Subject: Robot arm for our machine-tending cells

Hello,

We own and run machine-tending cells inside our customers' factories. We are paid by the good part, and every repair is ours to pay. We need a six-axis collaborative robot arm that loads lathes and mills beside people, without a fence. We would take 400 a year.

It has to carry 10 kg, with the centre of mass up to 100 mm in front of the tool face, and place it at least 1.3 m from the shoulder axis. Parts must return to within 0.05 mm. Every joint should reach 100 degrees a second, and the base must turn 160 degrees each way. Fitters move arms with a small hoist, so keep it under 55 kg.

The cells are wet with coolant: IP67, 0 to 50 °C. Nothing may hang outside for a sleeve or a part to catch on. Some grippers need an air hose that we add ourselves, so give us places to clip it. ISO 10218-1 and ISO/TS 15066 apply.

What it must fit:
- Our pedestals have a 240 x 350 mm top. Four M12 holes lie on a 172 mm square, whose middle is 120 mm from the front edge. Two 8 mm dowels stand 88 mm either side of that middle and 135 mm behind it.
- Tools follow ISO 9409-1-50-4-M6. They draw 0.7 A at 24 V and have an 8-pin M8 lead.
- The cabinet gives 48 V DC, 960 W continuous, and 60 A for two seconds.

When a joint fails, our fitter should change it on site within half a shift, using hand tools.

We aim to pay EUR 16,000 per arm without the cabinet. We understand that you have mills, lathes, grinding, sheet metal, welding, moulding and paint in house, and suppliers for castings of all kinds, forgings, extrusions, gears, heat treatment, plating and electronics.

Regards,
Head of Cell Operations

The designer's answer:

**What hangs on the shoulder**

The worst case is the arm straight out and level. I place the shoulder axis 400 mm up, with 740 mm to the elbow, 585 to the wrist bend and 152 to the tool face. That gives 1,477 mm of reach, so the payload's centre lies at 1.58 m. With estimated link masses and centres, J2 must hold 9.81 × (12.7×0.51 + 4.7×0.79 + 3.2×1.22 + 2.7×1.39 + 10×1.58) = 330 N m. J3 holds 9.81 × (4.7×0.05 + 3.2×0.48 + 2.7×0.65 + 10×0.84) = 117 N m.

With the wrist bent square, the payload is 276 mm off J4's axis and asks about 31 N m there with the wrist's own weight. J5 sees 9.81 × (10×0.252 + 2.7×0.065) = 26 N m. J1 carries no gravity torque on a floor pedestal. Its bearing takes the whole tilting moment, though.

Play matters as much as torque. A planetary gearbox with one arcminute of play would let the payload move 1,577 × 0.00029 = 0.46 mm, nine times the limit. I therefore use strain wave gears, and an encoder on each output as well as on each motor. Nineteen bits at J1 resolve 1,577 × 2π / 2^19 = 0.019 mm.

| Joint | Needed | Gear | Motor | At the joint | Rated / peak |
|---|---|---|---|---|---|
| J1, J2 | 330 N m (J2) | size 40, 120:1 | 4.7 N m | 387 N m | 380 / 800 |
| J3 | 117 | size 32, 100:1 | 2.4 | 157 | 150 / 400 |
| J4 | 31 | size 20, 100:1 | 0.8 | 48 | 45 / 107 |
| J5, J6 | 26 (J5) | size 17, 100:1 | 0.56 | 34 | 30 / 70 |

The joint figure is motor torque less seal drag, times ratio plus one, at 75 %. At J2 that is (4.7 − 0.44) × 121 × 0.75 = 387. The elbow's size 32 would give the shoulder less than half of what it needs. A size 17 at J4, rated at 30 N m, would have nothing in hand.

Reaching 120 degrees a second in half a second adds about 42 kg m² × 4.2 = 176 N m at J2, so 506 N m against the gear's 800 peak, before the rotor's own inertia. That asks 506 / (121 × 0.75) + 0.44 = 6.0 N m of a 4.7 N m motor, whose short-time torque its supplier must confirm. J1's crossed rollers run on 136 mm and see about 2 × 510 / 0.136 = 7.5 kN at the edge, which the gear supplier must confirm. The motors turn at 20 × 121 = 2,420 rpm at J1 and 30 × 101 = 3,030 rpm at the wrist.

Brakes sit on the motor shafts. J2's 5 N m becomes 5 × 121 = 605 N m at the joint, well above the load.

**Elbows, not forks**

A fork would hold each joint on both sides, but it needs a second bearing and blocks the fold. I use cast elbows, each carrying one drive. Four are screwed to the output of the joint before, and the first wrist elbow to the end of the forearm. The upper arm stands some 210 mm beside J1, and the elbow brings the forearm back over the middle. The forearm tube then folds past the shank with about 100 mm to spare. The wrist is offset by 112 mm. Three crossing wrist axes would make the control simpler, but they would crowd two drives and the wires into one place.

The housings are A356, sand cast round one core each, with 4 mm walls, or 3.5 at the wrist. The price decides this. Milled from a block, the upper arm would start as about 940 × 196 × 230 mm, or 114 kg of aluminium. Die-casting tools for five housings, six covers and a base would not pay back at 400 a year. The shank is far from its strength: halfway up, about 220 N m at rest on 38,600 mm³ gives under 6 MPa, where A356-T6 bears some 60 in fatigue. A slanted cover closes each outer corner, and through it the fitter reaches the drive's plugs and, but for the first wrist elbow, the screws that hold the link to the joint before it.

The forearm is straight, so a drawn 6061 tube of 98 × 2.5 mm, welded to two turned ends, is cheaper than a long cored casting. At its root, 86 N m / 17,460 mm³ gives 4.9 MPa, but the weld's fatigue life is still to be worked out.

**One drive, changed as a unit**

Your fitter should swap a joint, not rebuild it. Motor, gear, brake, encoders and board therefore form one module, tested on the bench and lowered into its housing from the output side. J1 and J2 share a drive, but for one cable bracket. J6 has J5's drive with another output flange and board, and without liner and cable bracket.

The stator is bonded into a turned 6061 cartridge. A turned end shield joins this to the gear and holds the front shaft bearing, which takes the gear's thrust both ways under a laser-cut retainer. The rear bearing floats on a wave spring. The shafts are 42CrMo4, turned, hardened at the seal tracks and ground. The output flanges are 7075, because the next link's screws pull on threads cut straight into them. At J2, twelve M8 on a 94 mm circle share 800 / 0.047 / 12 = 1.4 kN each at peak, which a friction of 0.15 carries from 9.5 kN of preload, a third of what an M8 12.9 gives.

The wave generator must run within 0.02 mm of the gear's axis. Seat zones of 0.015, 0.025 and 0.025 leave 0.019 as a root sum of squares, but 0.032 if all lie at their limits. Tighter seats would mean grinding, so I gauge every drive instead.

Contact with a person is read from motor current. Six torque sensors would feel a lighter touch, but they would add six bought parts and six things to repair, against your price. At full stretch and 120 degrees a second, arm and load carry 0.5 × 42 × 2.09² = 92 J, far more than ISO/TS 15066 lets a person take. The monitors therefore allow that speed only while a safety scanner in the cell finds nobody within reach, nor near enough to step in before the arm has slowed. Without a scanner, or with somebody near, they hold a lower one, which lengthens your cycle. Contact tests must set it, and the arm's release waits for them. Each board has a controller and a separate monitor, and either one can stop its joint.

**Wires through turning joints**

Every axis but J6 has a lined bore, 28 mm at the base and 11 at J5, and the harness runs from board to board through it. Loose wires twist between two padded ties. At J1 the ties stand 292 mm apart, so half a turn is 620 degrees a metre. J5 has only 156 mm, which makes 1,150. AWG12 carries the supply to J3, and AWG20 behind a fuse goes on to the wrist. J6's board switches 24 V at 0.8 A to an M8 socket in the wrist's side, clear of the tool. Tapped pads from the shoulder to the second wrist elbow take your air hose. Were the forearm's the last, 585 − 395 + 152 = 342 mm of hose would hang loose before the tool face. The wrist's pads face sideways, so it still folds past the forearm.

Against coolant, each output has a lip seal with a dust lip, and O-rings close the cartridges, output faces and connector panel. Each cover has a 2 mm silicone sponge gasket, which metal feet stop at 1.3. Two plugs and a sealed screw open ports for a leak test.

**Building and mending it**

The J1 drive goes into the base, then its ring and seal. The shoulder is screwed on through its open corner, J2 goes in from the side, and so on to the tool flange, with wires threaded at each step. The panel is wired, the covers close, the arm is leak tested, and zeros are set where the notches at each seam meet. To change a joint, the fitter opens the covers, unplugs the harness, takes off the next link and the seal, and draws the drive out. Where a link's own drive stands over its screws, that drive comes out first. For J4 the first wrist elbow comes off too, as the forearm's screws are reached down its tube.

**Against the brief**

- Payload of 10 kg at 100 mm: met on torque. The tightest joint is J5, 26 of 30 N m. The gear supplier has yet to confirm the bearings.
- Reach: met, 1,477 mm for your 1,300.
- Speed: the slowest joints are rated at 120 degrees a second. With full load on 48 V, this is to be tested. Beside people, J1 and J2 miss your 100 at full stretch, where the arm would still carry 0.5 × 42 × 1.75² = 64 J. J3 misses it too, with 0.5 × 8.9 × 1.75² = 14 J. This stays open until you say whether your cells can take the scanner, or the slower cycle.
- Base turn: met, 180 degrees each way for your 160. The controller sets this limit, as there are no hard stops. A joint pushed past it on a lifted brake can overwind its wires unnoticed, so J1, J4 and J5 need stops or a stored count of turns.
- Return within 0.05 mm: to be tested. I have not worked out the arm's sag.
- Mass under 55 kg: to be weighed. My budget was 41.5 kg, but the links add up to about 47.5.
- Pedestal: met in size. The foot is 204 × 285 mm, or 312 long over the sockets, and its holes match yours. The dowel holes still need a fit and a position tolerance.
- Tool face, tool current and M8 lead: met, with 0.8 A for your 0.7.
- Supply: full-speed lifting at J2 takes 330 × 2.09 / 0.75 = 920 W, and the drag of its motor seals 0.44 × 253 = 110 W more, before motor losses. That alone passes 960 W, so such moves lean on the two-second allowance, and the duty is to be tested.
- Nothing outside: met for the arm's own wires. Your tool's lead still loops across J6, which turns 360 degrees each way, so it needs a guide and a shorter travel there. Hose clips: met, with tapped pads on every link from the shoulder to the second wrist elbow.
- IP67, 0 to 50 °C and both safety standards: to be tested. Full speed beside people would fail ISO/TS 15066 on the 92 J above, so the monitors bar it. Motor heat at 50 °C and the safety functions' performance level must be worked out first.
- Half-shift repair: to be tested. The outgoing supply plugs of J4 and J5, and J5's bus plug, do not pass their bores, so their housings go on after threading. That slows a wrist repair.
- EUR 16,000: not costed. Sand castings, the welded forearm, shared drives and current sensing serve it.

Two more weak spots remain to be solved: J5's wire twist, whose life needs a test rig and, if short, a smaller range, and J6's single-turn encoder, which leaves the count of turns to the controller, so that must store it through a power cut. The tool flange's eight M4 also sit on only 22.5 mm, and each must hold 70 / 0.01125 / 8 = 780 N by friction at peak torque. At 0.15 that takes 5.2 kN of preload, so I must still work out their tightening.

design.py (build123d, millimetres) builds the pieces and their assembly, and ends with product, the parts list, where each made piece names the folder of its shop programs. Its other words: bodies: what moves as one, the first standing still; joins: how the copies of a body hold; joints: a tree, each at 0 in the pose drawn; couples: gears, screws, belts and cables; order: each copy with the way it comes from, and how far; show: about six seconds of the product at work; stands: false if it is held, hung or bolted down; mounted: what a wall, door or bench holds; yearly: how many are made in a year; spec: the ratings, loads, sizes and flows of such a product; drives: what moves each axis; tools: tool points with their payload; unit: two parts of one bought reducer or screw; harnesses: wires and cables with their ends, holds and runs, cut to length; tolerances: datums, sizes and fits that matter, by piece. Part 1 of 3:

FILE: design.py
"""Six-axis collaborative arm for 10 kg: cast aluminium links round six hollow strain wave drives."""

import math
from collections import defaultdict
from dataclasses import dataclass, replace
from functools import cache
from itertools import accumulate

from build123d import *


SHOULDER_HEIGHT, UPPER_ARM_LENGTH, FOREARM_LENGTH, WRIST_OFFSET, FLANGE_REACH = 400, 740, 585, 112, 152
J2_ANGLE, J3_ANGLE, J5_ANGLE = -43.5, 90, 83

# Seams between the links, from the point where two axes cross; J1's from the floor
J1_SEAM, J2_SEAM, J3_SEAM, J4_SEAM, J5_SEAM, J6_SEAM = 288, 140, 57, 164, 55, 110
SEAM_GAP = 1

# Fits, on the diameter
PRESS, REGISTER_PRESS, HUB_PRESS = 0.02, 0.03, 0.05
SLIP, PILOT_PLAY, DOWEL_PLAY = 0.04, 0.1, 0.1
BOND, STATOR_BOND = 0.06, 0.1
LEAD_IN, EDGE, PAINTED_EDGE = 0.5, 0.3, 0.5  # chamfers
PILOT, STOCK, SPOT_FACE = 1.5, 3, 1.5
CORE_FILLET, DOWEL_PROUD = 3, 3

# Position zones of the seats that centre a motor shaft. Each wave generator is gauged on the bench: 0.02 off the gear's axis at most
FRONT_SEAT_ZONE, SPIGOT_ZONE, REAR_SEAT_ZONE = 0.015, 0.025, 0.025

# ISO metric coarse threads, ISO 273 medium clearance holes, seats for ISO 4762 heads
PITCH = {2: 0.4, 2.5: 0.45, 3: 0.5, 4: 0.7, 5: 0.8, 6: 1, 8: 1.25, 12: 1.75}
TAP_DRILL = {2: 1.6, 2.5: 2.05, 3: 2.5, 4: 3.3, 5: 4.2, 6: 5, 8: 6.8, 12: 10.2}
CLEARANCE = {2: 2.4, 2.5: 2.9, 3: 3.4, 4: 4.5, 5: 5.5, 6: 6.6, 8: 9, 12: 13.5}
HEAD = {2: 3.8, 2.5: 4.5, 3: 5.5, 4: 7, 5: 8.5, 6: 10, 8: 13}
HEAD_SEAT = {2.5: 5, 3: 6, 4: 8, 6: 12, 8: 15}
KEY = {2: 1.5, 2.5: 2, 3: 2.5, 4: 3, 5: 4, 6: 5, 8: 6}

# O-rings: width and depth of a groove in a face, by cord; squeezed by a quarter
FACE_GROOVE = {1: (1.5, 0.75), 1.5: (2, 1.15), 2: (3, 1.5)}

# Base
FOOT_WIDTH, FOOT_FRONT, FOOT_BACK, FOOT_HEIGHT, FOOT_CORNER = 204, 102, 181, 17, 12
FOOT_HOLES, FOOT_SCREW = 172, 12
FOOT_SEAT_D, FOOT_SEAT, FOOT_SEAT_RIM, FOOT_SEAT_EDGE, FOOT_EDGE = 20, 16, 17.5, 0.7, 1
FOOT_DOWEL, FOOT_DOWEL_DEPTH, FOOT_DOWEL_AT = 8, 8, (88, 135)
COLUMN_D, BOX_WIDTH, BOX_HEIGHT, BOX_EDGE = 180, 150, 245, 8
BASE_WALL, BASE_FLOOR, DRAFT = 4.5, 6, 1.2
WINDOW_WIDTH, WINDOW_HEIGHT, WINDOW_CORNER, WINDOW_FRAME = 118, 196, 14, 12
PANEL_WIDTH, PANEL_HEIGHT, PANEL_CORNER, PANEL_THICK, PANEL_MIDDLE, PANEL_THREAD = 146, 224, 7, 2, 129, 7.5
PANEL_CORD, PANEL_CORD_OFFSET = 2, 4
PANEL_SCREWS = [(x, z) for x in (-68, 0, 68) for z in (-107, 0, 107) if x or z]
POWER_AT, SIGNAL_AT, VENT_AT, EARTH_AT = (-30, -15), (42, -30), (40, -82), (-42, -82)
POWER_THREAD, SIGNAL_THREAD, VENT_THREAD, TOOL_THREAD = 20, 16, 12, 8
EARTH_SEAL, EARTH_NUT, EARTH_LUG = 1, 3.2, 0.8

# Forearm
TUBE_D, TUBE_WALL, TUBE_START, TUBE_SPIGOT = 98, 2.5, 184, 6
COLLAR_D, COLLAR_FACE, COLLAR_THICK, COLLAR_NECK = 113, 78, 8, 14
COLLAR_CIRCLE, COLLAR_SCREWS, COLLAR_PILOT, COLLAR_RECESS, COLLAR_BORE, COLLAR_SINK = 105, 12, 92, 4.5, 86, 3.2
COLLAR_O_RING, COLLAR_DOWEL, LEDGE_BORE, LEDGE_CIRCLE, LEDGE_ANGLE = (95, 1.5), 4, 74, 82, 24
TUBE_PAD_AT, TUBE_PAD_HEIGHT = 395, 8

# Tool flange, ISO 9409-1-50-4-M6
TOOL_CIRCLE, TOOL_SCREW, TOOL_PIN, TOOL_RECESS, TOOL_PILOT = 50, 6, 6, 31.5, 63
TOOL_RECESS_DEPTH, TOOL_PILOT_HEIGHT, TOOL_THREAD_DEPTH, TOOL_PIN_DEPTH = 11, 8, 10, 7  # 7 of the recess stay free over the screws
NOSE_D, NOSE_EDGE, NOSE_ROOM_D = 84, 5, 76

# Small fittings
GASKET, GASKET_GAP = 2, 1.3
COVER_FOOT = {3: 5.5, 4: 7}
GASKET_LAND, GASKET_LEDGE = {3: (7, 7), 4: (8, 9.5)}, 3  # by screw: the land's width, and its radius round each screw
RING_KEY, KEY_GROOVE, KEY_DEPTH = (1.5, 4), 1.55, 4.5  # the pin that lies half in a red ring and half in its housing
PAD_LENGTH, PAD_WIDTH, PAD_CORNER, PAD_HOLES, PAD_THREAD = 38, 13, 3, 24, 4.5
FITTING_ROOT, FITTING_DRAFT = 22, 2
PLUG_BOSS, PLUG_HEAD, PLUG_HEIGHT, PLUG_THREAD, PLUG_LENGTH, PLUG_SLOT = 27, 20, 3, 8, 12, (11, 2, 1.5)
PLUG_RELIEF, PLUG_O_RING, PORT_BOSS, PORT_DEPTH, PORT_PASSAGE = (6.2, 2), (13, 1.5), 14, 17, 5
MARK_D, MARK_LENGTH, INDEX_LENGTH = 3, 7, 5
MARK_ANGLES = (180, -90, 0, 180, -90, 180)  # at each axis, a notch in the turning link meets one in the fixed link at zero
LIP_THICK, LIP_SHIFT, LIP_CUTTER, CAST_RIM = 0.8, 2, {3: 6, 4: 10}, -1.2
BRACKET_OFFSET, BRACKET_WAIST, TIE_DROP, TIE_PAD = 4.5, (7, 3.5), 4.5, (1.5, 7, 9)
LINER_WALL, LINER_PLAY = 0.5, 0.1
BOARD_THICK, BORE_SEAL_WIDTH = 1.6, 4
SPRING_STRIP, SPRING_GAP, SPRING_DRAWN, SPRING_FREE = 0.4, 2, 2.2, 3
WAVE_SPRINGS = {27: (23.5, 3), 32: (28.5, 3), 47: (41, 4), 52: (46, 5)}  # by bore: inside, waves; 28, 16, 31 and 72 N
RETAINER_THICK, RETAINER_THREAD, SHIELD_LIP, SHIELD_RING, CARTRIDGE_WEB = 2, 4.5, 2, 3, 3.5
TIE_SCREW, TIE_SEAT, TIE_SINK, TIE_THREAD = 3, 7, 2, 7  # the screws that hold a drive together outside its housing
ENCODER_HUB, ENCODER_TRACK, READER_FEET, READER_BOSS, ENCODER_END = 3.5, 5.2, 6, 9, 12.3  # behind the brake
READER_THICK, SET_SCREW = 1.6, (2, 3)
BRIDGE_SPAN, BRIDGE_SIDES, BRIDGE_BAR, BRIDGE_BOSS, BRIDGE_GAP = 86, (19, 31), 7, 6, 2.5
MOSFET_ROW, HEAT_PAD = 26.4, (8, 42, 2)


@dataclass(frozen=True)
class Board:
    """A round drive board with a cable hole, four screws and three notches for leads"""

    name: str
    d: float
    bore: float
    circle: float
    screw: float
    notch: tuple  # width, depth
    pair: float  # between the two screws that carry the cable bracket


SMALL_BOARD = Board("Wrist drive board", 62, 13, 54, 2.5, (9, 7), 7)
LARGE_BOARD = Board("Arm drive board", 106, 28, 90, 3, (14, 11), 10)
FLANGE_BOARD = replace(SMALL_BOARD, name="Flange drive board")


@dataclass(frozen=True)
class Bracket:
    """An angle on two screws, whose upright holds the wires on a drive's axis"""

    name: str
    board: Board  # whose pair of screws it fits
    width: float
    thick: float
    bend: float
    height: float
    lift: float  # of the standoffs that keep it clear of a board or of screw heads


SHORT_BRACKET = Bracket("Cable bracket short", SMALL_BOARD, 14, 2, 2, 13, 6)
TALL_BRACKET = replace(SHORT_BRACKET, name="Cable bracket tall", height=33)
LONG_BRACKET = Bracket("Cable bracket long", LARGE_BOARD, 20, 3, 4, 45, 8)
BASE_BRACKET = replace(LONG_BRACKET, name="Cable bracket J1", height=95)


@dataclass(eq=False)
class Drive:
    """One size of the joint drive. Z runs from its seat in the housing toward the output"""

    size: int
    ratio: int
    gear: tuple  # outside, screw circle, screw, flexspline cup, the housing's ring that it is screwed to
    stack: tuple  # thicknesses: cartridge flange, end shield, flexspline brim, roller bearing, circular spline
    spline: tuple  # outside, screw circle, number of screws, width of the output seal
    link: tuple  # output flange, screw circle, screw, number of screws, plate, dowel, dowel circle
    trenches: tuple  # in the output flange, circle and width: for the heads of the spline's screws, and for lightness
    motor: tuple  # cartridge, stator, rotor, lamination stack, end winding, lead hole, its circle
    shaft: tuple  # journal, bearing outside, bearing width, bore, cable bore, nose, outside of its seal
    snap_ring: tuple  # groove, thickness, width
    brake: tuple  # outside, length, screw
    torques: tuple  # N m: motor, brake, joint rated, joint peak
    board: Board
    shaft_relief: float = 0  # the motor shaft's wider bore behind the wave generator
    back_d: float = 0  # the cartridge's narrower end behind the stator
    neck: float = 0
    cooled: bool = False  # a bridge leads the heat of the board's MOSFETs into the cartridge

    def __post_init__(self):
        self.d, self.circle, self.screw, self.cup_d, self.seat_ring = self.gear
        self.spline_d, self.spline_circle, self.spline_screws, self.seal_width = self.spline
        self.boss_d, self.link_circle, self.link_screw, self.link_screws, self.plate, self.dowel, self.dowel_circle = self.link
        self.case_d, self.stator_d, self.rotor_d, self.iron, self.winding, self.lead_hole, self.lead_circle = self.motor
        self.shaft_d, self.bearing_d, self.bearing_width, self.shaft_bore, self.bore, self.nose_d, self.bore_seal_d = self.shaft
        self.brake_d, self.brake_length, self.brake_screw = self.brake
        # Levels ahead of the seat
        self.flange_top, self.shield_top, self.brim_top, self.ring_top = (sum(self.stack[:n]) for n in (1, 2, 3, 4))
        self.spline_top = sum(self.stack) + 1
        self.mouth = self.spline_top + self.screw
        self.lead_in = LEAD_IN if self.size < 32 else 2 * LEAD_IN
        self.face = self.mouth + max(7, self.screw + 2) + self.neck
        self.hub_room = self.face - self.lead_in - DOWEL_PROUD  # the pilot centres the link before the dowel enters
        self.skirt = self.mouth - self.seal_width - 1
        self.web_top, self.pilot_top = self.shield_top + 0.5, self.brim_top - 1
        self.front_bearing = self.flange_top + 1
        self.snap_level = self.front_bearing + self.bearing_width
        self.input_seal = self.snap_level + SHIELD_LIP
        self.wave_top, self.wave_hub = self.spline_top - 2.5, self.ring_top - 6
        self.nose_top = self.spline_top + BORE_SEAL_WIDTH - 1
        # Levels behind it
        self.iron_top = self.flange_top - 2 - self.winding
        self.iron_back = self.iron_top - self.iron
        self.floor = self.iron_back - self.winding - 1
        self.spring_seat = self.floor - self.bearing_width - SPRING_GAP
        self.back = self.spring_seat - 1
        self.brake_back = self.back - self.brake_length
        self.board_level = self.brake_back - (20 if self.cooled else 15)
        # Diameters that follow from the others
        self.tube_d, self.rotor_seat, self.hub_d, self.flats = self.bore + 2, self.shaft_d + 5, self.shaft_d - 1, self.shaft_d - 2
        self.tail_d, self.brim_bore = self.shaft_d - 2.5, self.spline_d + 4
        self.race = (self.bearing_d - self.shaft_d) * 0.3
        self.rim_d, self.abutment, self.retainer_d = self.d - 0.4, self.bearing_d - self.race - 0.4, self.bearing_d + 13
        self.brake_circle = self.brake_d - 2 * self.brake_screw - 1
        self.cord, self.groove_at = 2, -3.5
        self.groove_d = self.case_d - 1.5 * self.cord
        # The output face is sealed outside all of its screws; where the link's screws stand in the open, on both sides of these too
        cord = 1 if self.size < 32 else 1.5
        self.face_rings = [(sum(self.trenches[0]) + 2, cord)] + [(self.bore + 2, cord), (round(self.link_circle + 7.5), cord)] * bool(self.neck)
        self.hub_back, self.tube_top = self.face + self.plate + SPOT_FACE, self.mouth + 5
        self.tube_back = self.brake_back - ENCODER_END


# The gears' outsides and screw circles are those of the catalogue's hat-type units, SHG and SHF
# The motor's torque less the drag of its two lip seals (0.44, 0.33, 0.17, 0.11 N m) gives 387, 157, 48 and 34 N m through a gear of 75 %
SIZE_40 = Drive(40, 120, gear=(170, 158, 6, 102, 12), stack=(7, 5, 4, 24, 15), spline=(135, 122, 12, 13),
                link=(145, 94, 8, 12, 11, 6, 94), trenches=((122, 12), (64, 16)),
                motor=(140, 130, 80, 21, 7, 9, 96), shaft=(40, 52, 7, 31, 28, 35, 42), shaft_relief=34, back_d=110,
                snap_ring=(38.8, 1.5, 2.3), brake=(82, 20, 4), torques=(4.7, 5, 380, 800), board=LARGE_BOARD, cooled=True)
SIZE_32 = Drive(32, 100, gear=(142, 132, 5, 82, 10), stack=(6, 4, 3, 22, 13), spline=(110, 100, 12, 12),
                link=(120, 76, 6, 12, 9, 5, 76), trenches=((100, 10), (54, 10)),
                motor=(110, 100, 60, 22, 6, 8, 87), shaft=(35, 47, 7, 25, 22, 30, 37), shaft_relief=29,
                snap_ring=(33.8, 1.5, 2.3), brake=(72, 20, 4), torques=(2.4, 2.5, 150, 400), board=LARGE_BOARD)
SIZE_20 = Drive(20, 100, gear=(90, 84, 3, 52, 8), stack=(4, 3, 3, 15, 9), spline=(70, 62, 12, 7),
                link=(75, 38, 4, 8, 5, 4, 38), trenches=((62, 6),),
                motor=(76, 70, 42, 16, 4, 5, 54), shaft=(25, 32, 4, 17, 14, 22, 28),
                snap_ring=(24, 1.2, 1.75), brake=(49, 15, 2.5), torques=(0.8, 0.8, 45, 107), board=SMALL_BOARD)
SIZE_17 = Drive(17, 100, gear=(80, 74, 3, 44, 5.5), stack=(4, 3, 3, 14, 8), spline=(60, 54, 8, 7),
                link=(68, 35, 4, 8, 5, 4, 35), trenches=((54, 6),),
                motor=(66, 60, 36, 14, 4, 5, 52), shaft=(20, 27, 4, 14, 11, 17, 25),
                snap_ring=(19.2, 1.2, 1.75), brake=(46, 13, 2.5), torques=(0.56, 0.5, 30, 70), board=SMALL_BOARD)
# J6 has a longer output flange, whose screws lie within the tool flange's recess
SIZE_17_TOOL = replace(SIZE_17, link=(68, 22.5, 4, 8, 5, 4, 40), neck=11, board=FLANGE_BOARD)


@dataclass(frozen=True)
class Cover:
    """The cap that a slanted plane takes off a link's outer corner."""

    facing: float  # degrees from +X toward +Z
    distance: float
    screw: float
    screws: tuple  # (along the slope, across); each off the middle has its twin
    height: float = 0  # of the axis that the distance is taken from
    land: float = 0  # height of a square edge, where the dome would run out to a knife edge
    web: float = 0  # how far the housing's bosses reach outward, where its wall falls away under them

    @property
    def plane(self):
        return Plane((0, 0, self.height), x_dir=Vector(0, 0, 1).rotate(Axis.Y, -self.facing),
                     z_dir=Vector(1, 0, 0).rotate(Axis.Y, -self.facing)).offset(self.distance)

    @property
    def spots(self):
        return sorted({(u, side * v) for u, v in self.screws for side in (1, -1)})

    @property
    def head_seat(self):
        return self.screw + 0.5


@dataclass(eq=False)
class Link:
    """A cast elbow, symmetric about its XZ plane. A row is a section: heel x, z, crown x, z, width, fullness of the heel."""

    rows: list
    wall: float
    drive: Drive  # the one that it houses
    seat: Plane
    lip: tuple  # outside and length of the step at the drive's mouth
    covers: tuple
    hub_drive: Drive = None  # the one that it is screwed to
    hub: Plane = None
    hub_recess: tuple = None  # diameter, and how far the link reaches back over the lip
    red_ring: tuple = (0, 0)  # outside, width
    mark: tuple = None  # zero mark on the hub: radius, angle
    index: tuple = None  # the same at the drive's mouth, where no red ring carries it
    key: float = None  # angle of the pin that sets the red ring's mark
    bracket_turn: float = 0  # of the cable bracket on the hub, away from where the wires go on
    pad: tuple = None  # x, y of its face, z, angle; on both sides
    plug: tuple = None  # x, y of its face, z; on the front
    outlet: tuple = None  # a sunk thread through the front wall: (x, y of its seat, z), thread, its length, seat

    @property
    def end(self):
        """Where the casting ends, from the drive's seat."""
        return self.drive.mouth - (self.red_ring[1] - self.lip[1] if self.red_ring[1] else 0)


def seat_plane(drive, mouth, axis, plugs):
    """The seat of a drive whose output seal ends at the point mouth; its tall plugs lie toward plugs."""
    return Plane(mouth, x_dir=plugs, z_dir=axis).offset(-drive.mouth)


X, Y, Z = Vector(1, 0, 0), Vector(0, 1, 0), Vector(0, 0, 1)
J1_LIP, J2_LIP, J5_LIP = (175, 5), (180, 18), (84, 6)
BASE_RING = (COLUMN_D, 26)
J1_SEAT = seat_plane(SIZE_40, Z * J1_SEAM, Z, Y)
J2_SEAT = seat_plane(SIZE_40, -X * (J2_SEAM + J2_LIP[1]), -X, Z)
J3_SEAT = seat_plane(SIZE_32, -X * J3_SEAM, X, -Z)
J4_SEAT = seat_plane(SIZE_20, Z * J4_SEAM, Z, X)
J5_SEAT = seat_plane(SIZE_17, -X * (J5_SEAM + J5_LIP[1]), -X, -Z)
J6_SEAT = seat_plane(SIZE_17, Z * J6_SEAM, Z, Y)
TOOL_FACE = SIZE_17.mouth + FLANGE_REACH - J6_SEAM
ROOT_END = SIZE_20.mouth + TUBE_START - J4_SEAM
TUBE_LENGTH = FOREARM_LENGTH - COLLAR_FACE - COLLAR_THICK - COLLAR_NECK - TUBE_START
ROOT_MARK, NOSE_MARK = (TUBE_D / 2, MARK_ANGLES[3]), (NOSE_D / 2, MARK_ANGLES[5])
BASE_END = SIZE_40.mouth - BASE_RING[1] + J1_LIP[1]

SHOULDER = Link(
    rows=[(-90, -111, 90, -111, 180, 2), (-90, -106, 101, -70, 185, 2), (-90, -102, 121, 2, 199, 2),
          (-91, -100, 124, 75, 209, 2), (-93, -99, 89, 126, 214, 2), (-96, -98, 22, 141, 214, 2),
          (-103, -98, -49, 140, 211, 2), (-119, -98, -105, 121, 203, 2), (-140, -98, -140, 98, 196, 2)],
    wall=4, drive=SIZE_40, seat=J2_SEAT, lip=J2_LIP,
    covers=(Cover(51, 21, 4, ((66, 96), (-20, 98), (-101, 43))),),
    hub_drive=SIZE_40, hub=J1_SEAT.offset(-SHOULDER_HEIGHT), hub_recess=(166, 0),
    mark=(90, MARK_ANGLES[0]), index=(98, MARK_ANGLES[1]), pad=(-124, 104, 6, 90), plug=(-102, 108, 30))
UPPER_ARM = Link(
    rows=[(-141, 98, -141, -98, 196, 2), (-146, 98, -190, -99, 195, 2), (-152, 100, -243, -89, 191, 2),
          (-156, 107, -281, -33, 186, 2.1), (-158, 127, -287, 51, 173, 2.3), (-160, 182, -281, 159, 150, 2.7),
          (-161, 275, -271, 275, 133, 2.8), (-160, 410, -262, 410, 126, 2.7), (-157, 540, -260, 545, 126, 2.5),
          (-151, 617, -263, 655, 131, 2.3), (-140, 653, -268, 762, 141, 2.3), (-119, 664, -243, 846, 152, 2.3),
          (-96, 664, -166, 857, 156, 2.2), (-76, 664, -101, 837, 154, 2.1), (-57, 665, -57, 815, 150, 2)],  # a full wall round J3's gear
    wall=4, drive=SIZE_32, seat=Plane(Pos(Z=UPPER_ARM_LENGTH) * J3_SEAT.location), lip=(0, 0),
    covers=(Cover(203, 226, 4, ((-7, 39), (-152, 50)), land=0.8),
            Cover(138, 143, 4, ((212, 35), (135, 67), (51, 65)), UPPER_ARM_LENGTH)),
    hub_drive=SIZE_40, hub=J2_SEAT, hub_recess=(184, J2_LIP[1]),
    mark=(98, MARK_ANGLES[1]), index=(75, MARK_ANGLES[2]), pad=(-206, 68, 362, 0))
ELBOW = Link(
    rows=[(-56, 75, -56, -75, 150, 2), (-54, 75, -14, -85, 151, 2), (-52, 76, 43, -92, 151, 2),
          (-51, 78, 85, -56, 149, 2), (-50, 83, 92, 2, 144, 2), (-50, 93, 89, 58, 134, 2),
          (-50, 114, 75, 105, 119, 2), (-50, 140, 50, 140, 100, 2)],
    wall=4, drive=SIZE_20, seat=J4_SEAT, lip=(95, 5),
    covers=(Cover(-30, 12, 4, ((120, 0), (76, 55), (3, 69), (-71, 33))),),
    hub_drive=SIZE_32, hub=J3_SEAT, hub_recess=(136, 0), red_ring=(100, 24), key=MARK_ANGLES[3], bracket_turn=180,
    mark=(75, MARK_ANGLES[2]), pad=(-14, 60, 122, 0), plug=(13, 66, 103))
WRIST_1 = Link(
    rows=[(-COLLAR_D / 2, -COLLAR_FACE, COLLAR_D / 2, -COLLAR_FACE, COLLAR_D, 2), (-55, -64, 60, -38, 117, 2), (-53, -54, 58, 5, 117, 2),
          (-52, -49, 41, 38, 113, 2), (-52, -46, 6, 45, 106, 2), (-53, -45, -27, 45, 98, 2),
          (-55, -45, -55, 45, 90, 2)],
    wall=3.5, drive=SIZE_17, seat=J5_SEAT, lip=J5_LIP,
    covers=(Cover(17, 36, 3, ((12, 32), (-66, 0)), land=0.8, web=14),),
    index=(45, MARK_ANGLES[4]), pad=(-34, 55, 0, 90), outlet=((-16, 49, -30), 4, 8, HEAD_SEAT[4]))
WRIST_2 = Link(
    rows=[(56, 45, 56, -45, 90, 2), (51, 45, 24, -50, 93, 2), (47, 46, -11, -51, 94, 2),
          (45, 49, -40, -31, 93, 2), (44, 56, -47, 9, 92, 2), (44, 72, -45, 55, 90, 2),
          (44, 96, -44, 96, 88, 2)],  # the nose has a wall for the ring's step and pin
    wall=3.5, drive=SIZE_17, seat=J6_SEAT, lip=(84, 5),
    covers=(Cover(218, 10, 3, ((-27, 33), (28, 34))),),
    hub_drive=SIZE_17, hub=J5_SEAT.offset(-WRIST_OFFSET), hub_recess=(85, J5_LIP[1]), red_ring=(88, 14), key=MARK_ANGLES[5], bracket_turn=180,
    mark=(45.5, MARK_ANGLES[4]), pad=(0, 49, 82, 0), outlet=((12, 44, -2), TOOL_THREAD, 7, 15))  # the outlet takes the tool socket


# ---------------------------------------------------------------- Sketches and features that the pieces share

def corners(outline):
    """A closed outline of (diameter, z) or (diameter, z, chamfer) as plain (diameter, z) corners."""
    points = []
    for k, (d, z, *chamfer) in enumerate(outline):
        if not chamfer:
            points.append((d, z))
            continue
        for next_d, next_z, *_ in (outline[k - 1], outline[(k + 1) % len(outline)]):
            share = chamfer[0] / math.hypot((next_d - d) / 2, next_z - z)
            points.append((d + (next_d - d) * share, z + (next_z - z) * share))
    return points


def profile(*outline, at=Plane.XY):
    """The half section of a round piece or bore about the Z axis of a plane."""
    with BuildSketch(Plane(at.origin, x_dir=at.x_dir, z_dir=-at.y_dir)) as half:
        with BuildLine():
            Polyline([(d / 2, z) for d, z in corners(outline)], close=True)
        make_face()
    return half.sketch


def ring(inside, outside, low, high):
    return profile((inside, low), (outside, low), (outside, high), (inside, high))


def axis_of(plane):
    return Axis(plane.origin, plane.z_dir)


def on_circle(d, count=1, start=0):
    angles = [math.radians(start + 360 * k / count) for k in range(count)]
    return [(d / 2 * math.cos(a), d / 2 * math.sin(a)) for a in angles]


def discs(spots, d, z=0, at=Plane.XY):
    with BuildSketch(at.offset(z)) as pattern:
        with Locations(*spots):
            Circle(d / 2)
    return pattern.sketch


def drill(spots, d, start, end, at=Plane.XY):
    extrude(discs(spots, d, start, at), end - start, dir=at.z_dir, mode=Mode.SUBTRACT)


def tap_blind(spots, screw, start, end, at=Plane.XY):
    """A thread from start to end, with the tap drill three pitches deeper."""
    drill(spots, TAP_DRILL[screw], start, end + math.copysign(3 * PITCH[screw], end - start), at)
    drill(spots, screw, start, end, at)


def countersink(spots, d, z, size, side=1, at=Plane.XY):
    """Chamfers the mouths of holes in a face at z that looks toward side."""
    with Locations(*[at.location * Pos(x, y, z) * Rot(X=90 + 90 * side) for x, y in spots]):
        Cone(d / 2 + size, d / 2 - size / 2, 1.5 * size, align=(Align.CENTER, Align.CENTER, Align.MIN), mode=Mode.SUBTRACT)


def cut_face_groove(inside, cord, z, side=1):
    """For an O-ring, in a face at z that looks toward side."""
    width, depth = FACE_GROOVE[cord]
    revolve(ring(inside, inside + 2 * width, z - side * depth, z), mode=Mode.SUBTRACT)


def cut_mark(mark, start, length, at=Plane.XY):
    radius, angle = mark
    drill(on_circle(2 * radius, 1, angle), MARK_D, start, start + length, at)


def key_spot(lip, angle=0):
    return on_circle(lip[0] + BOND / 2, 1, angle)


def double_d(s, z):
    """The two flats by which the motor shaft drives a hub."""
    with BuildSketch(Plane.XY.offset(z)) as hole:
        Circle(s.hub_d / 2)
        Rectangle(s.d, s.flats + BOND, mode=Mode.INTERSECT)
    return hole.sketch


CENTRE = [(0, 0)]


def gear_spots(s):
    return on_circle(s.circle, 12, 15)


def tie_spots(s):
    return on_circle(s.circle, 3)


def retainer_spots(s):
    return on_circle(s.bearing_d + 6, 3)


def spline_spots(s):
    return on_circle(s.spline_circle, s.spline_screws, 180 / s.spline_screws)


def link_spots(s):
    return on_circle(s.link_circle, s.link_screws, 180 / s.link_screws)


def dowel_spot(s):
    return on_circle(s.dowel_circle)


def brake_spots(s):
    return on_circle(s.brake_circle, 3, 30)


def reader_spots(s):
    return on_circle(s.brake_d - 5, 3, 90)


def bracket_spots(board=SMALL_BOARD, at=Pos()):
    return [tuple((at * Pos(-board.circle / 2, side * board.pair / 2)).position)[:2] for side in (1, -1)]


def board_spots(board):
    """Two beside the MOSFETs, and the cable bracket's pair."""
    return on_circle(board.circle, 3, 60)[::2] + bracket_spots(board)


COLLAR_SPOTS, COLLAR_DOWEL_SPOT = on_circle(COLLAR_CIRCLE, COLLAR_SCREWS, 15), on_circle(COLLAR_CIRCLE)
ON_LEDGE = Rot(Z=LEDGE_ANGLE + 180) * Pos(X=(SMALL_BOARD.circle - LEDGE_CIRCLE) / 2)
COLLAR = Plane.XY.offset(-COLLAR_FACE)
PANEL = Plane((0, FOOT_BACK, PANEL_MIDDLE), x_dir=-X, z_dir=Y)
FOOT_SPOTS = [(x * FOOT_HOLES / 2, y * FOOT_HOLES / 2) for x, y in ((1, 1), (-1, 1), (-1, -1), (1, -1))]
FOOT_DOWELS = [(side * FOOT_DOWEL_AT[0], FOOT_DOWEL_AT[1]) for side in (1, -1)]
PAD_SPOTS = [(-PAD_HOLES / 2, 0), (PAD_HOLES / 2, 0)]


# ---------------------------------------------------------------- Skins of the cast links

def row_points(heel_x, heel_z, crown_x, crown_z, width, fullness, count=16):
    heel, crown = Vector(heel_x, 0, heel_z), Vector(crown_x, 0, crown_z)
    points = []
    for along, across in on_circle(2, count):
        power = fullness if along > 0 else 2
        swell = (abs(along) ** power + abs(across) ** power) ** (-1 / power)
        points.append((heel + crown) / 2 + ((heel - crown) * along + Y * width * across) * swell / 2)
    return points


def smoothed(rows):
    """The rows, and two more between each two, on splines through their numbers."""
    run = [0, *accumulate(math.dist(a[:2], b[:2]) + math.dist(a[2:4], b[2:4]) for a, b in zip(rows, rows[1:]))]
    curves = [Edge.make_spline([row[k:k + 3] for row in rows], parameters=run).geom_adaptor() for k in (0, 3)]
    stations = [a + (b - a) * k / 3 for a, b in zip(run, run[1:]) for k in range(3)] + run[-1:]
    return [[value for curve in curves for value in curve.Value(t).Coord()] for t in stations]


def half_outline(points):
    """From heel to crown, square to the plane of symmetry at both."""
    ways = [Y * (b - a).Y * 1.026 for a, b in (points[:2], points[-2:])]
    return Edge.make_spline(points, ways, parameters=list(range(len(points))), scale=False)


@cache
def skin(link, wall=0):
    """The link's outer body, or with a wall the body inside it."""
    net, sections = [row_points(*row) for row in smoothed(link.rows)], []
    for i, row in enumerate(net):
        before, after, half = net[max(i - 1, 0)], net[min(i + 1, len(net) - 1)], len(row) // 2
        middle, points = (row[0] + row[half]) / 2, []
        for k, point in enumerate(row[:half + 1]):
            tangent = row[k + 1] - row[k - 1]
            inward = tangent.cross(middle - point).cross(tangent).normalized()
            normal = tangent.cross(after[k] - before[k]).normalized()
            points.append(point + inward * wall / abs(inward.dot(normal)))
        sections.append(half_outline(points))
    side = Shell.make_loft([Wire([edge]) for edge in sections]).face()
    ends = [Face(Wire([edge, edge.mirror(Plane.XZ)])) for edge in (sections[0], sections[-1])]
    return Solid(Shell([side, side.mirror(Plane.XZ), *ends]))


def bulkhead(row, at, z):
    """A sketch across a link's end, from the heel of that end's row to beyond its crown."""
    heel = Vector(row[0] - row[2], 0, row[1] - row[3])
    with BuildSketch(Plane(at.origin, x_dir=heel, z_dir=at.z_dir).offset(z)) as across:
        with Locations((heel.length / 2 + 1, 0)):
            Rectangle(2 * heel.length, 2 * heel.length, align=(Align.MAX, Align.CENTER))
    return across.sketch


def hub_levels(link):
    """The plane of the end that is screwed on, its outer face and the inner face of its plate."""
    if link.hub is None:
        return COLLAR, 0, 10
    return link.hub, link.hub_drive.mouth + SEAM_GAP - link.hub_recess[1], link.hub_drive.hub_back


def cover_bosses(cover):
    spots, d = [Vector(spot) for spot in cover.spots], 4 * cover.screw - 2
    if not cover.web:
        return discs(spots, d, 2 * STOCK, cover.plane)
    with BuildSketch(cover.plane.offset(2 * STOCK)) as bosses:
        for spot in spots:
            outward = (spot - sum(spots, Vector()) / len(spots)).normalized()
            SlotCenterPoint(spot + outward * cover.web / 2, spot, d)
    return bosses.sketch


@cache
def gasket_ledge(link, cover):
    """The ledge inside both rims that gives the gasket its land, in the coordinates of the cover's plane"""
    (width, eye), rim = GASKET_LAND[cover.screw], cover_outside(link, cover).faces().filter_by(Plane.XY)[0]
    edge, middle, points = rim.edges().sort_by(Axis.Y)[-1], rim.center(), []
    for k in range(25):
        point, across = edge @ (k / 24), (edge % (k / 24)).cross(Z)
        points.append(tuple(point + across * math.copysign(width, across.dot(middle - point)))[:2])
    with BuildSketch() as ledge:
        with Locations((middle.X, 0)):
            Rectangle(edge.length, edge.length)
        with BuildLine():
            Spline(points + [(u, -v) for u, v in points[-2:0:-1]], periodic=True)
        make_face(mode=Mode.SUBTRACT)
        with Locations(*cover.spots):
            Circle(eye)
    return ledge.sketch


@cache
def room(link):
    """What the core leaves: the inner body, less the drive's seat, the hub plate and the covers' bosses and ledges"""
    hub, _, plate = hub_levels(link)
    with BuildPart() as hollow:
        add(skin(link, link.wall))
        extrude(bulkhead(link.rows[-1], link.seat, -link.drive.seat_ring), 100, dir=link.seat.z_dir, mode=Mode.SUBTRACT)
        extrude(bulkhead(link.rows[0], hub, plate), -60, dir=hub.z_dir, mode=Mode.SUBTRACT)
        bulkheads = hollow.faces().filter_by(GeomType.PLANE).sort_by(SortBy.AREA)[-2:]
        fillet(bulkheads.edges().filter_by(GeomType.LINE, reverse=True), CORE_FILLET)
        for cover in link.covers:
            extrude(cover_bosses(cover), -3.5 * cover.screw - 2 * STOCK, dir=cover.plane.z_dir, mode=Mode.SUBTRACT)
            extrude(cover.plane.offset(-GASKET_LEDGE) * gasket_ledge(link, cover), GASKET_LEDGE + 2 * STOCK, dir=cover.plane.z_dir, mode=Mode.SUBTRACT)
        if link.plug:
            drill(CENTRE, 2 * PLUG_THREAD, 0, -PORT_BOSS, front_plane(link.plug))
        if link.outlet:
            place, _, length, seat = link.outlet
            drill(CENTRE, seat + link.wall, length, -length, front_plane(place))
    return hollow.part


def pad_planes(link):
    x, y, z, angle = link.pad
    return [Plane((x, side * y, z), x_dir=X.rotate(Axis.Y, angle), z_dir=side * Y) for side in (-1, 1)]


def front_plane(place):
    x, y, z = place
    return Plane((x, -y, z), x_dir=X, z_dir=-Y)


def port_passage(link):
    """Where the port ends in the solid round the drive's seat, a cross hole joins it to the inside: its mouth and length"""
    x, y, z = link.seat.to_local_coords(front_plane(link.plug).offset(-PORT_DEPTH - 1).origin)
    length = z + link.drive.seat_ring
    return (Plane(link.seat.from_local_coords((x, y, -link.drive.seat_ring)), z_dir=link.seat.z_dir), length) if length > 0 else None


def fittings(link, stock=0):
    """The raised pads for gauges and dress packs, and the boss of the port for the leak test."""
    with BuildPart() as raised:
        for plane in pad_planes(link):
            with BuildSketch(plane.offset(stock)):
                RectangleRounded(PAD_LENGTH, PAD_WIDTH, PAD_CORNER)
            extrude(amount=-FITTING_ROOT - stock, taper=-FITTING_DRAFT)
        if not stock:
            levels = raised.edges().group_by(Axis.Y)
            chamfer(levels[0] + levels[-1], PAINTED_EDGE)
        if link.plug:
            port, root = front_plane(link.plug), PLUG_BOSS + 2 * (FITTING_ROOT + stock) * math.tan(math.radians(FITTING_DRAFT))
            rim = (PLUG_BOSS, stock) if stock else (PLUG_BOSS, 0, PAINTED_EDGE)
            revolve(profile((0, stock), rim, (root, -FITTING_ROOT), (0, -FITTING_ROOT), at=port), axis_of(port))
    return raised.part


def seat_bore(s, end):
    """The bore that takes a drive: the gear's pilot, the seat, and the track of the cartridge's O-ring."""
    return [(s.d + 2 * LEAD_IN, end), (s.d, end - LEAD_IN), (s.d, 0), (s.case_d, 0, LEAD_IN), (s.case_d, -s.seat_ring - 1)]


def hub_bore(s, recess, start):
    """The recess over a drive's output: room over its seal, the pilot, and the cable hole."""
    return [(recess, start), (recess, s.hub_room), (s.boss_d, s.hub_room, s.lead_in), (s.boss_d, s.face), (s.bore + 5, s.face)]


def cut_seat(s, end, at):
    revolve(profile((0, end), *seat_bore(s, end), (0, -s.seat_ring - 1), at=at), axis_of(at), mode=Mode.SUBTRACT)
    drill(gear_spots(s), s.screw, 0, -s.seat_ring - 2, at)


def cut_hub_holes(s, at=Plane.XY):
    drill(link_spots(s), CLEARANCE[s.link_screw], s.face, s.hub_back, at)
    drill(dowel_spot(s), s.dowel + DOWEL_PLAY, s.face, s.hub_back, at)


@cache
def make_housing(link):
    """Shoulder, upper arm, elbow or wrist housing. The mill breaks the edges at both of its seams by EDGE."""
    hub, start, plate = hub_levels(link)
    with BuildPart() as housing:
        add(skin(link))
        if link.pad:
            add(fittings(link))
        for cover in link.covers:
            split(bisect_by=cover.plane, keep=Keep.BOTTOM)
        add(room(link), mode=Mode.SUBTRACT)
        if link.lip[1]:
            extrude(discs(CENTRE, link.lip[0], link.end, link.seat), -link.lip[1], dir=link.seat.z_dir)
        cut_seat(link.drive, link.end, link.seat)
        if link.key is not None:
            drill(key_spot(link.lip, link.key), KEY_GROOVE, link.end, link.end - link.lip[1], link.seat)
        if s := link.hub_drive:
            bore = [*hub_bore(s, link.hub_recess[0], start), (s.bore + 5, plate)]
            cut_hub_holes(s, hub)
            drill(link_spots(s), HEAD_SEAT[s.link_screw], s.face + s.plate, plate, hub)
            drill(bracket_spots(at=Rot(Z=link.bracket_turn)), SMALL_BOARD.screw, s.face, plate, hub)
            cut_mark(link.mark, start, MARK_LENGTH, hub)
        else:
            bore = [(COLLAR_PILOT + 2 * LEAD_IN, 0), (COLLAR_PILOT, LEAD_IN), (COLLAR_PILOT, COLLAR_RECESS), (LEDGE_BORE, COLLAR_RECESS), (LEDGE_BORE, plate)]
            tap_blind(COLLAR_SPOTS, 3, 0, 6.5, hub)
            drill(COLLAR_DOWEL_SPOT, COLLAR_DOWEL + DOWEL_PLAY, 0, DOWEL_PROUD + 1, hub)
            drill(bracket_spots(at=ON_LEDGE), SMALL_BOARD.screw, 0, plate, hub)
        revolve(profile((0, start), *bore, (0, plate), at=hub), axis_of(hub), mode=Mode.SUBTRACT)
        for cover in link.covers:
            tap_blind(cover.spots, cover.screw, 0, -2 * cover.screw, cover.plane)
        for plane in pad_planes(link) if link.pad else []:
            tap_blind(PAD_SPOTS, 3, 0, -PAD_THREAD, plane)
        if link.plug:
            drill(CENTRE, PLUG_HEAD + 1, 0, 1 - PLUG_HEIGHT, front_plane(link.plug))
            countersink(CENTRE, PLUG_HEAD + 1, 0, PAINTED_EDGE, at=front_plane(link.plug))
            tap_blind(CENTRE, PLUG_THREAD, 0, -PORT_DEPTH, front_plane(link.plug))
            if passage := port_passage(link):
                drill(CENTRE, PORT_PASSAGE, -CORE_FILLET, passage[1], passage[0])
        if link.outlet:
            place, d, length, seat = link.outlet
            drill(CENTRE, seat, 0, 2 * length, front_plane(place))
            drill(CENTRE, d, 0, -length, front_plane(place))
        if link.index:
            cut_mark(link.index, link.end - link.lip[1], -INDEX_LENGTH, link.seat)
    return housing.part


@cache
def cover_room(link, cover):
    """The inside of a cover, with the gasket's ledge and a boss round each screw, in the coordinates of its plane"""
    with BuildPart() as hollow:
        add(cover.plane.to_local_coords(skin(link, link.wall - 0.3)))
        split(bisect_by=Plane.XY.offset(CAST_RIM))
        with Locations(*[(u, v, -2 * STOCK) for u, v in cover.spots]):
            boss = HEAD_SEAT[cover.screw] / 2 + cover.screw - 0.8
            Cone(boss, boss + 4, 140, align=(Align.CENTER, Align.CENTER, Align.MIN), mode=Mode.SUBTRACT)
        extrude(Pos(Z=GASKET_GAP + GASKET_LEDGE) * gasket_ledge(link, cover), GASKET_LEDGE + 2 * STOCK, dir=-Z, mode=Mode.SUBTRACT)
    return hollow.part


@cache
def lip_cuts(link, cover):
    """Place and depth of a second plunge that takes the feather edge off each screw's recess"""
    dome, cuts = cover.plane.to_local_coords(skin(link)), []

    def over(spot):
        return max(dome.find_intersection_points(Axis(spot, Z)), key=lambda hit: hit[0].Z)

    for spot in map(Vector, cover.spots):
        outward = over(spot)[1].project_to_plane(Plane.XY).normalized()
        lip, (x, y, _) = over(spot + outward * (HEAD_SEAT[cover.screw] / 2 + LIP_THICK))[0], spot + outward * LIP_SHIFT
        cuts.append(((round(x, 1), round(y, 1)), max(round(lip.Z, 1), cover.head_seat)))
    return cuts


def cover_outside(link, cover, rim=GASKET_GAP):
    """The dome, drawn straight down to the level rim."""
    with BuildPart() as dome:
        add(cover.plane.to_local_coords(skin(link)))
        split(bisect_by=Plane.XY.offset(GASKET_GAP + cover.land))
        if skirt := GASKET_GAP + cover.land - rim:
            extrude(dome.faces().filter_by(Plane.XY)[0], skirt, dir=-Z)
    return dome.part


@cache
def make_cover(link, cover):
    """Its screws draw a foot round each of them onto the housing, which sets the gasket's squeeze."""
    with BuildPart() as cap:
        add(cover_outside(link, cover))
        add(cover_room(link, cover), mode=Mode.SUBTRACT)
        extrude(discs(cover.spots, COVER_FOOT[cover.screw]), GASKET_GAP)
        drill(cover.spots, CLEARANCE[cover.screw], 0, cover.head_seat)
        drill(cover.spots, HEAD_SEAT[cover.screw], cover.head_seat, 140)
        for spot, floor in lip_cuts(link, cover):
            drill([spot], LIP_CUTTER[cover.screw], floor, 140)
    return cap.part


@cache
def make_gasket(link, cover):
    """Self-adhesive closed-cell silicone sponge, stuck on the cover round its feet and squeezed by 0.7: twice what sheet, feet and rim can stray together."""
    rim = make_cover(link, cover).faces().filter_by(Plane.XY).sort_by(SortBy.AREA)[-1]
    with BuildPart() as gasket:
        extrude(rim.moved(Pos(Z=-GASKET_GAP)), GASKET, dir=Z)
        drill(cover.spots, COVER_FOOT[cover.screw] + 0.4, 0, GASKET)
    return gasket.part


# ---------------------------------------------------------------- Base

@cache
def base_outside():
    """Foot, box and column as cast: parted at x = 0, with stock below and behind."""
    rise = FOOT_WIDTH / 2 * math.tan(math.radians(DRAFT))
    back, low = FOOT_BACK + STOCK + rise, -STOCK - rise
    with BuildPart() as casting:
        with BuildSketch(Plane.YZ):
            with Locations((-FOOT_FRONT - rise, low)):
                Rectangle(FOOT_FRONT + rise + back, FOOT_HEIGHT + rise - low, align=Align.MIN)
        extrude(amount=FOOT_WIDTH / 2, both=True, taper=DRAFT)
        fillet([e for e in casting.edges() if abs(e.center().X) > FOOT_WIDTH / 2 - 1 and e.length < 2 * FOOT_HEIGHT], FOOT_CORNER)
        with BuildSketch(Plane.YZ):
            with Locations((0, FOOT_HEIGHT / 2)):
                Rectangle(back, BOX_HEIGHT - FOOT_HEIGHT / 2, align=Align.MIN)
        extrude(amount=BOX_WIDTH / 2, both=True, taper=DRAFT)
        fillet([e for e in casting.edges().filter_by(Axis.Y) if e.center().Z > BOX_HEIGHT / 2 and abs(e.center().X) > 1], BOX_EDGE)
        extrude(discs(CENTRE, COLUMN_D), J1_SEAM - BASE_RING[1])
        roots = [e for e in casting.edges() if abs(e.center().Z - FOOT_HEIGHT - 1) < 2 and e.length > FOOT_HEIGHT]
        fillet([e for e in roots if abs(abs(e.center().X) - BOX_WIDTH / 2) < 0.1
                or abs(math.hypot(e.center().X, e.center().Y) - COLUMN_D / 2) < 0.1], 4)
        shoulders = casting.edges().filter_by_position(Axis.Z, BOX_HEIGHT - BOX_EDGE, BOX_HEIGHT)
        fillet([e for e in shoulders if abs(math.hypot(e.center().X, e.center().Y) - COLUMN_D / 2) < 0.1], 3)
        fillet([e for e in casting.edges() if e.center().Z > FOOT_HEIGHT - 1 and abs(e.center().X) > FOOT_WIDTH / 2 - 1], FOOT_EDGE)
    return casting.part


@cache
def base_room():
    """What the base's core leaves"""
    under_seat = J1_SEAT.origin.Z - SIZE_40.seat_ring
    with BuildPart() as hollow:
        with BuildSketch(Plane.XY.offset(BASE_FLOOR)):
            RectangleRounded(BOX_WIDTH - 2 * BASE_WALL, FOOT_BACK - WINDOW_FRAME, 4, align=(Align.CENTER, Align.MIN))
        extrude(amount=BOX_HEIGHT - 1 - BASE_WALL - BASE_FLOOR)
        fillet(hollow.edges().group_by(Axis.Z)[-1], 4)
        extrude(discs(CENTRE, COLUMN_D - 2 * BASE_WALL, BASE_FLOOR), under_seat - BASE_FLOOR)
        fillet(hollow.edges().group_by(Axis.Z)[0], 3)
        drill(CENTRE, COLUMN_D + 1, under_seat, BOX_HEIGHT)
        fillet(hollow.edges().filter_by_position(Axis.Z, under_seat - 1, under_seat + 1).sort_by(Axis.Y)[0], CORE_FILLET)
    return hollow.part


def window(grow=0):
    with BuildSketch() as opening:
        RectangleRounded(WINDOW_WIDTH + 2 * grow, WINDOW_HEIGHT + 2 * grow, WINDOW_CORNER + grow)
    return opening.sketch


@cache
def make_base():
    with BuildPart() as base:
        add(base_outside())
        split(bisect_by=Plane.XY)
        split(bisect_by=PANEL, keep=Keep.BOTTOM)
        sole, frame = base.faces().sort_by(Axis.Z)[0], base.faces().sort_by(Axis.Y)[-1]
        chamfer(sole.edges() + frame.edges(), PAINTED_EDGE)
        extrude(discs(CENTRE, J1_LIP[0], BASE_END, J1_SEAT), -J1_LIP[1])
        add(base_room(), mode=Mode.SUBTRACT)
        extrude(PANEL * window(), -WINDOW_FRAME, mode=Mode.SUBTRACT)
        cut_seat(SIZE_40, BASE_END, J1_SEAT)
        drill(key_spot(J1_LIP, MARK_ANGLES[0]), KEY_GROOVE, BASE_END, BASE_END - J1_LIP[1], J1_SEAT)
        tap_blind(PANEL_SCREWS, 4, 0, -PANEL_THREAD, PANEL)
        width, depth = FACE_GROOVE[PANEL_CORD]
        with BuildSketch(PANEL):
            add(window(PANEL_CORD_OFFSET + width / 2))
            add(window(PANEL_CORD_OFFSET - width / 2), mode=Mode.SUBTRACT)
        extrude(amount=-depth, mode=Mode.SUBTRACT)
        drill(FOOT_SPOTS, CLEARANCE[FOOT_SCREW], 0, FOOT_SEAT)
        drill(FOOT_SPOTS, FOOT_SEAT_D, FOOT_SEAT, FOOT_SEAT_RIM)
        drill(FOOT_SPOTS, FOOT_SEAT_D + 2 * FOOT_SEAT_EDGE, FOOT_SEAT_RIM, 2 * FOOT_HEIGHT)
        countersink(FOOT_SPOTS, FOOT_SEAT_D, FOOT_SEAT_RIM, FOOT_SEAT_EDGE)
        drill(FOOT_DOWELS, FOOT_DOWEL, 0, FOOT_DOWEL_DEPTH)
        countersink(FOOT_SPOTS, CLEARANCE[FOOT_SCREW], FOOT_SEAT, EDGE)
        countersink(FOOT_SPOTS, CLEARANCE[FOOT_SCREW], 0, LEAD_IN, -1)
        countersink(FOOT_DOWELS, FOOT_DOWEL, 0, LEAD_IN, -1)
    return base.part


@cache
def make_connector_panel():
    with BuildPart() as panel:
        with BuildSketch():
            RectangleRounded(PANEL_WIDTH, PANEL_HEIGHT, PANEL_CORNER)
        extrude(amount=PANEL_THICK)
        drill([*PANEL_SCREWS, EARTH_AT], CLEARANCE[4], 0, PANEL_THICK)
        for spot, thread in ((POWER_AT, POWER_THREAD), (SIGNAL_AT, SIGNAL_THREAD), (VENT_AT, VENT_THREAD)):
            drill([spot], thread + 0.5, 0, PANEL_THICK)
    return panel.part


@cache
def make_panel_o_ring():
    """As it lies in its groove round the window."""
    path = window(PANEL_CORD_OFFSET).wire()
    with BuildPart() as o_ring:
        with BuildSketch(Plane(path @ 0, x_dir=Z, z_dir=path % 0)):
            Circle(PANEL_CORD / 2)
        sweep(path=path)
    return o_ring.part


# ---------------------------------------------------------------- Rings, forearm, tool flange, fittings
# A turned piece's outline is (outside, inside), each a list of (diameter, z[, chamfer]) from its +Z end down.

def section_of(outline):
    outside, inside = outline
    return profile(*outside, *reversed(inside))


def red_ring_outline(s, size, lip):
    """Keyed and bonded on the housing's step; its bore holds the output seal."""
    (d, width), step = size, lip[0] + BOND
    return ([(d, width, EDGE), (d, 0, EDGE)],
            [(s.d, width, LEAD_IN), (s.d, lip[1] + 0.2), (step, lip[1] + 0.2), (step, 0, EDGE)])


@cache
def make_red_ring(s, size, lip):
    with BuildPart() as red_ring:
        revolve(section_of(red_ring_outline(s, size, lip)))
        cut_mark((size[0] / 2, 0), size[1], -INDEX_LENGTH)
        drill(key_spot(lip), KEY_GROOVE, 0, KEY_DEPTH)
    return red_ring.part


def forearm_root_outline(s=SIZE_20):
    start, spigot, top = s.mouth + SEAM_GAP, TUBE_D - 2 * TUBE_WALL - 0.3, ROOT_END + TUBE_SPIGOT
    return ([(spigot, top, LEAD_IN), (spigot, ROOT_END), (TUBE_D, ROOT_END), (TUBE_D, start, EDGE)],
            [(COLLAR_BORE, top, EDGE), (COLLAR_BORE, s.hub_back, 2), (s.bore + 5, s.hub_back, 1),
             *reversed(hub_bore(s, COLLAR_BORE, start))])


@cache
def make_forearm_root():
    with BuildPart() as root:
        revolve(section_of(forearm_root_outline()))
        cut_hub_holes(SIZE_20)
        drill(link_spots(SIZE_20), HEAD_SEAT[4], SIZE_20.face + SIZE_20.plate, SIZE_20.hub_back)
        cut_mark(ROOT_MARK, SIZE_20.mouth + SEAM_GAP, MARK_LENGTH)
    return root.part


@cache
def make_forearm_tube():
    with BuildPart() as tube:
        revolve(ring(TUBE_D - 2 * TUBE_WALL, TUBE_D, 0, TUBE_LENGTH))
    return tube.part

@cache
def make_forearm_pad():
    """A pad like those of the castings, saddled on the tube; its face is z = 0."""
    with BuildPart() as pad:
        with BuildSketch():
            RectangleRounded(PAD_LENGTH, PAD_WIDTH, PAD_CORNER)
        extrude(amount=-TUBE_PAD_HEIGHT - 1)
        chamfer(pad.edges().group_by(Axis.Z)[-1], PAINTED_EDGE)
        extrude(discs([(0, -TUBE_PAD_HEIGHT - TUBE_D / 2)], TUBE_D, at=Plane.YZ), PAD_LENGTH, both=True, mode=Mode.SUBTRACT)
        tap_blind(PAD_SPOTS, 3, 0, -PAD_THREAD)
    return pad.part


def forearm_collar_outline():
    spigot, neck, pilot = TUBE_D - 2 * TUBE_WALL - 0.3, -COLLAR_THICK - COLLAR_NECK, COLLAR_PILOT - PILOT_PLAY
    top = COLLAR_RECESS - 0.5
    return ([(pilot, top, LEAD_IN), (pilot, 0), (COLLAR_D, 0), (COLLAR_D, -COLLAR_THICK, EDGE), (TUBE_D, -COLLAR_THICK),
             (TUBE_D, neck), (spigot, neck), (spigot, neck - TUBE_SPIGOT, LEAD_IN)],
            [(COLLAR_BORE, top, LEAD_IN), (COLLAR_BORE, neck - TUBE_SPIGOT, LEAD_IN)])


@cache
def make_forearm_collar():
    with BuildPart() as collar:
        revolve(section_of(forearm_collar_outline()))
        cut_face_groove(*COLLAR_O_RING, 0)
        drill(COLLAR_SPOTS, CLEARANCE[3], 0, -COLLAR_THICK)
        drill(COLLAR_SPOTS, HEAD_SEAT[3], COLLAR_SINK - COLLAR_THICK, -COLLAR_THICK)
        drill(COLLAR_DOWEL_SPOT, COLLAR_DOWEL - PRESS, 0, DOWEL_PROUD - 2 * COLLAR_DOWEL)
    return collar.part


def tool_flange_outline(s=SIZE_17_TOOL):
    start, nose, floor = s.mouth + SEAM_GAP, TOOL_FACE - TOOL_PILOT_HEIGHT, TOOL_FACE - TOOL_RECESS_DEPTH
    return ([(TOOL_PILOT, TOOL_FACE, LEAD_IN), (TOOL_PILOT, nose), (NOSE_D, nose), (NOSE_D, start, EDGE)],
            [(TOOL_RECESS, TOOL_FACE, LEAD_IN), (TOOL_RECESS, floor), (0, floor), (0, s.face),
             *reversed(hub_bore(s, NOSE_ROOM_D, start)[1:-1]), (NOSE_ROOM_D, start, EDGE)])


TOOL_SPOTS, TOOL_PIN_SPOT = on_circle(TOOL_CIRCLE, 4, 45), on_circle(TOOL_CIRCLE)


@cache
def make_tool_flange(s=SIZE_17_TOOL):
    floor = TOOL_FACE - TOOL_RECESS_DEPTH
    with BuildPart() as flange:
        revolve(section_of(tool_flange_outline()))
        fillet(flange.edges().filter_by(GeomType.CIRCLE).group_by(SortBy.RADIUS)[-1].sort_by(Axis.Z)[-1], NOSE_EDGE)
        tap_blind(TOOL_SPOTS, TOOL_SCREW, TOOL_FACE, TOOL_FACE - TOOL_THREAD_DEPTH)
        drill(TOOL_PIN_SPOT, TOOL_PIN, TOOL_FACE, TOOL_FACE - TOOL_PIN_DEPTH)
        countersink(TOOL_SPOTS, TOOL_SCREW, TOOL_FACE, EDGE)
        countersink(TOOL_PIN_SPOT, TOOL_PIN, TOOL_FACE, LEAD_IN)
        drill(link_spots(s), CLEARANCE[s.link_screw], s.face, floor)
        drill(dowel_spot(s), s.dowel + DOWEL_PLAY, s.face, s.face + DOWEL_PROUD + 1)
        cut_mark(NOSE_MARK, s.mouth + SEAM_GAP, MARK_LENGTH)
    return flange.part


PLUG_OUTLINE = [(PLUG_HEAD, PLUG_HEIGHT, LEAD_IN), (PLUG_HEAD, 0), (PLUG_RELIEF[0], 0), (PLUG_RELIEF[0], -PLUG_RELIEF[1]),
                (PLUG_THREAD, -PLUG_RELIEF[1]), (PLUG_THREAD, -PLUG_LENGTH, 1)]


@cache
def make_port_plug():
    with BuildPart() as plug:
        revolve(profile((0, PLUG_HEIGHT), *PLUG_OUTLINE, (0, -PLUG_LENGTH)))
        cut_face_groove(*PLUG_O_RING, 0, -1)
        with BuildSketch(Plane.XY.offset(PLUG_HEIGHT)):
            SlotOverall(*PLUG_SLOT[:2])
        extrude(amount=-PLUG_SLOT[2], mode=Mode.SUBTRACT)
    return plug.part


@cache
def make_cable_bracket(kind):
    """The wires are tied on a pad at the waist of its upright"""
    thick, (waist, notch), board = kind.thick, BRACKET_WAIST, kind.board
    length = (board.circle + kind.width - board.pair) / 2 - BRACKET_OFFSET
    with BuildPart() as bracket:
        with BuildSketch(Plane.XZ) as angle:
            with Locations((-BRACKET_OFFSET, 0)):
                Rectangle(length, thick, align=(Align.MAX, Align.MIN))
                Rectangle(thick, kind.height, align=(Align.MAX, Align.MIN))
            fillet(angle.vertices().group_by(Axis.Y)[0].sort_by(Axis.X)[-1], kind.bend + thick)
            fillet(angle.vertices().sort_by_distance((-BRACKET_OFFSET - thick, thick))[0], kind.bend)
        extrude(amount=kind.width / 2, both=True)
        fillet(bracket.edges().filter_by(Axis.Z).group_by(Axis.X)[0] + bracket.edges().filter_by(Axis.X).group_by(Axis.Z)[-1], 2)
        with BuildSketch(Plane.YZ.offset(-BRACKET_OFFSET)):
            with Locations(*[(side * (waist + kind.width) / 2, kind.height - TIE_DROP) for side in (1, -1)]):
                SlotOverall(kind.width, notch)
        extrude(amount=-thick, mode=Mode.SUBTRACT)
        drill(bracket_spots(board), CLEARANCE[board.screw], 0, thick)
    return bracket.part


# ---------------------------------------------------------------- Made pieces of a drive

def motor_cartridge_outline(s):
    body, seat, relief = s.case_d - 0.3, s.stator_d + STATOR_BOND, s.stator_d - 2
    lip, web = s.bearing_d - 2 * s.race, s.floor - CARTRIDGE_WEB
    end = [(body, web, 1), (s.back_d, web), (s.back_d, s.back, 1)] if s.back_d else [(body, s.back, 1)]
    return ([(s.rim_d, s.flange_top, EDGE), (s.rim_d, 0, EDGE), (body, 0), *end],
            [(seat, s.flange_top, LEAD_IN), (seat, s.iron_back), (relief, s.iron_back), (relief, s.floor),
             (s.bearing_d, s.floor, EDGE), (s.bearing_d, s.spring_seat), (lip, s.spring_seat), (lip, s.back)])


def o_ring_groove(s):
    """Bottom diameter, and the two flanks."""
    return s.groove_d, s.groove_at - 0.7 * s.cord, s.groove_at + 0.7 * s.cord


@cache
def make_motor_cartridge(s):
    bottom, low, high = o_ring_groove(s)
    with BuildPart() as cartridge:
        revolve(section_of(motor_cartridge_outline(s)))
        revolve(ring(bottom, s.d, low, high), mode=Mode.SUBTRACT)
        drill(gear_spots(s), CLEARANCE[s.screw], 0, s.flange_top)
        drill(tie_spots(s), CLEARANCE[TIE_SCREW], 0, s.flange_top)
        drill(tie_spots(s), TIE_SEAT, 0, TIE_SINK)
        drill(brake_spots(s), s.brake_screw, s.back, s.floor)
        drill(board_spots(s.board), s.board.screw, s.back, s.floor)
        drill(on_circle(s.lead_circle), s.lead_hole, s.back, s.floor)
    return cartridge.part


def end_shield_outline(s):
    """Its pilot and its spigot are pressed into flexspline and cartridge, which keeps the rigid wave generator within 0.02 of the gear's axis."""
    hub, top = s.retainer_d, s.input_seal + s.bearing_width
    pilot, spigot, low = s.brim_bore + REGISTER_PRESS, s.stator_d + STATOR_BOND + REGISTER_PRESS, s.flange_top - PILOT
    return ([(hub, top, LEAD_IN), (hub, s.pilot_top), (pilot, s.pilot_top, EDGE), (pilot, s.shield_top),
             (s.rim_d, s.shield_top, EDGE), (s.rim_d, s.flange_top, EDGE), (spigot, s.flange_top), (spigot, low, EDGE)],
            [(s.bearing_d, top, LEAD_IN), (s.bearing_d, s.input_seal), (s.abutment, s.input_seal), (s.abutment, s.snap_level),
             (s.bearing_d, s.snap_level), (s.bearing_d, s.front_bearing, EDGE),
             (s.stator_d - 8, s.front_bearing), (s.stator_d - 8, low)])
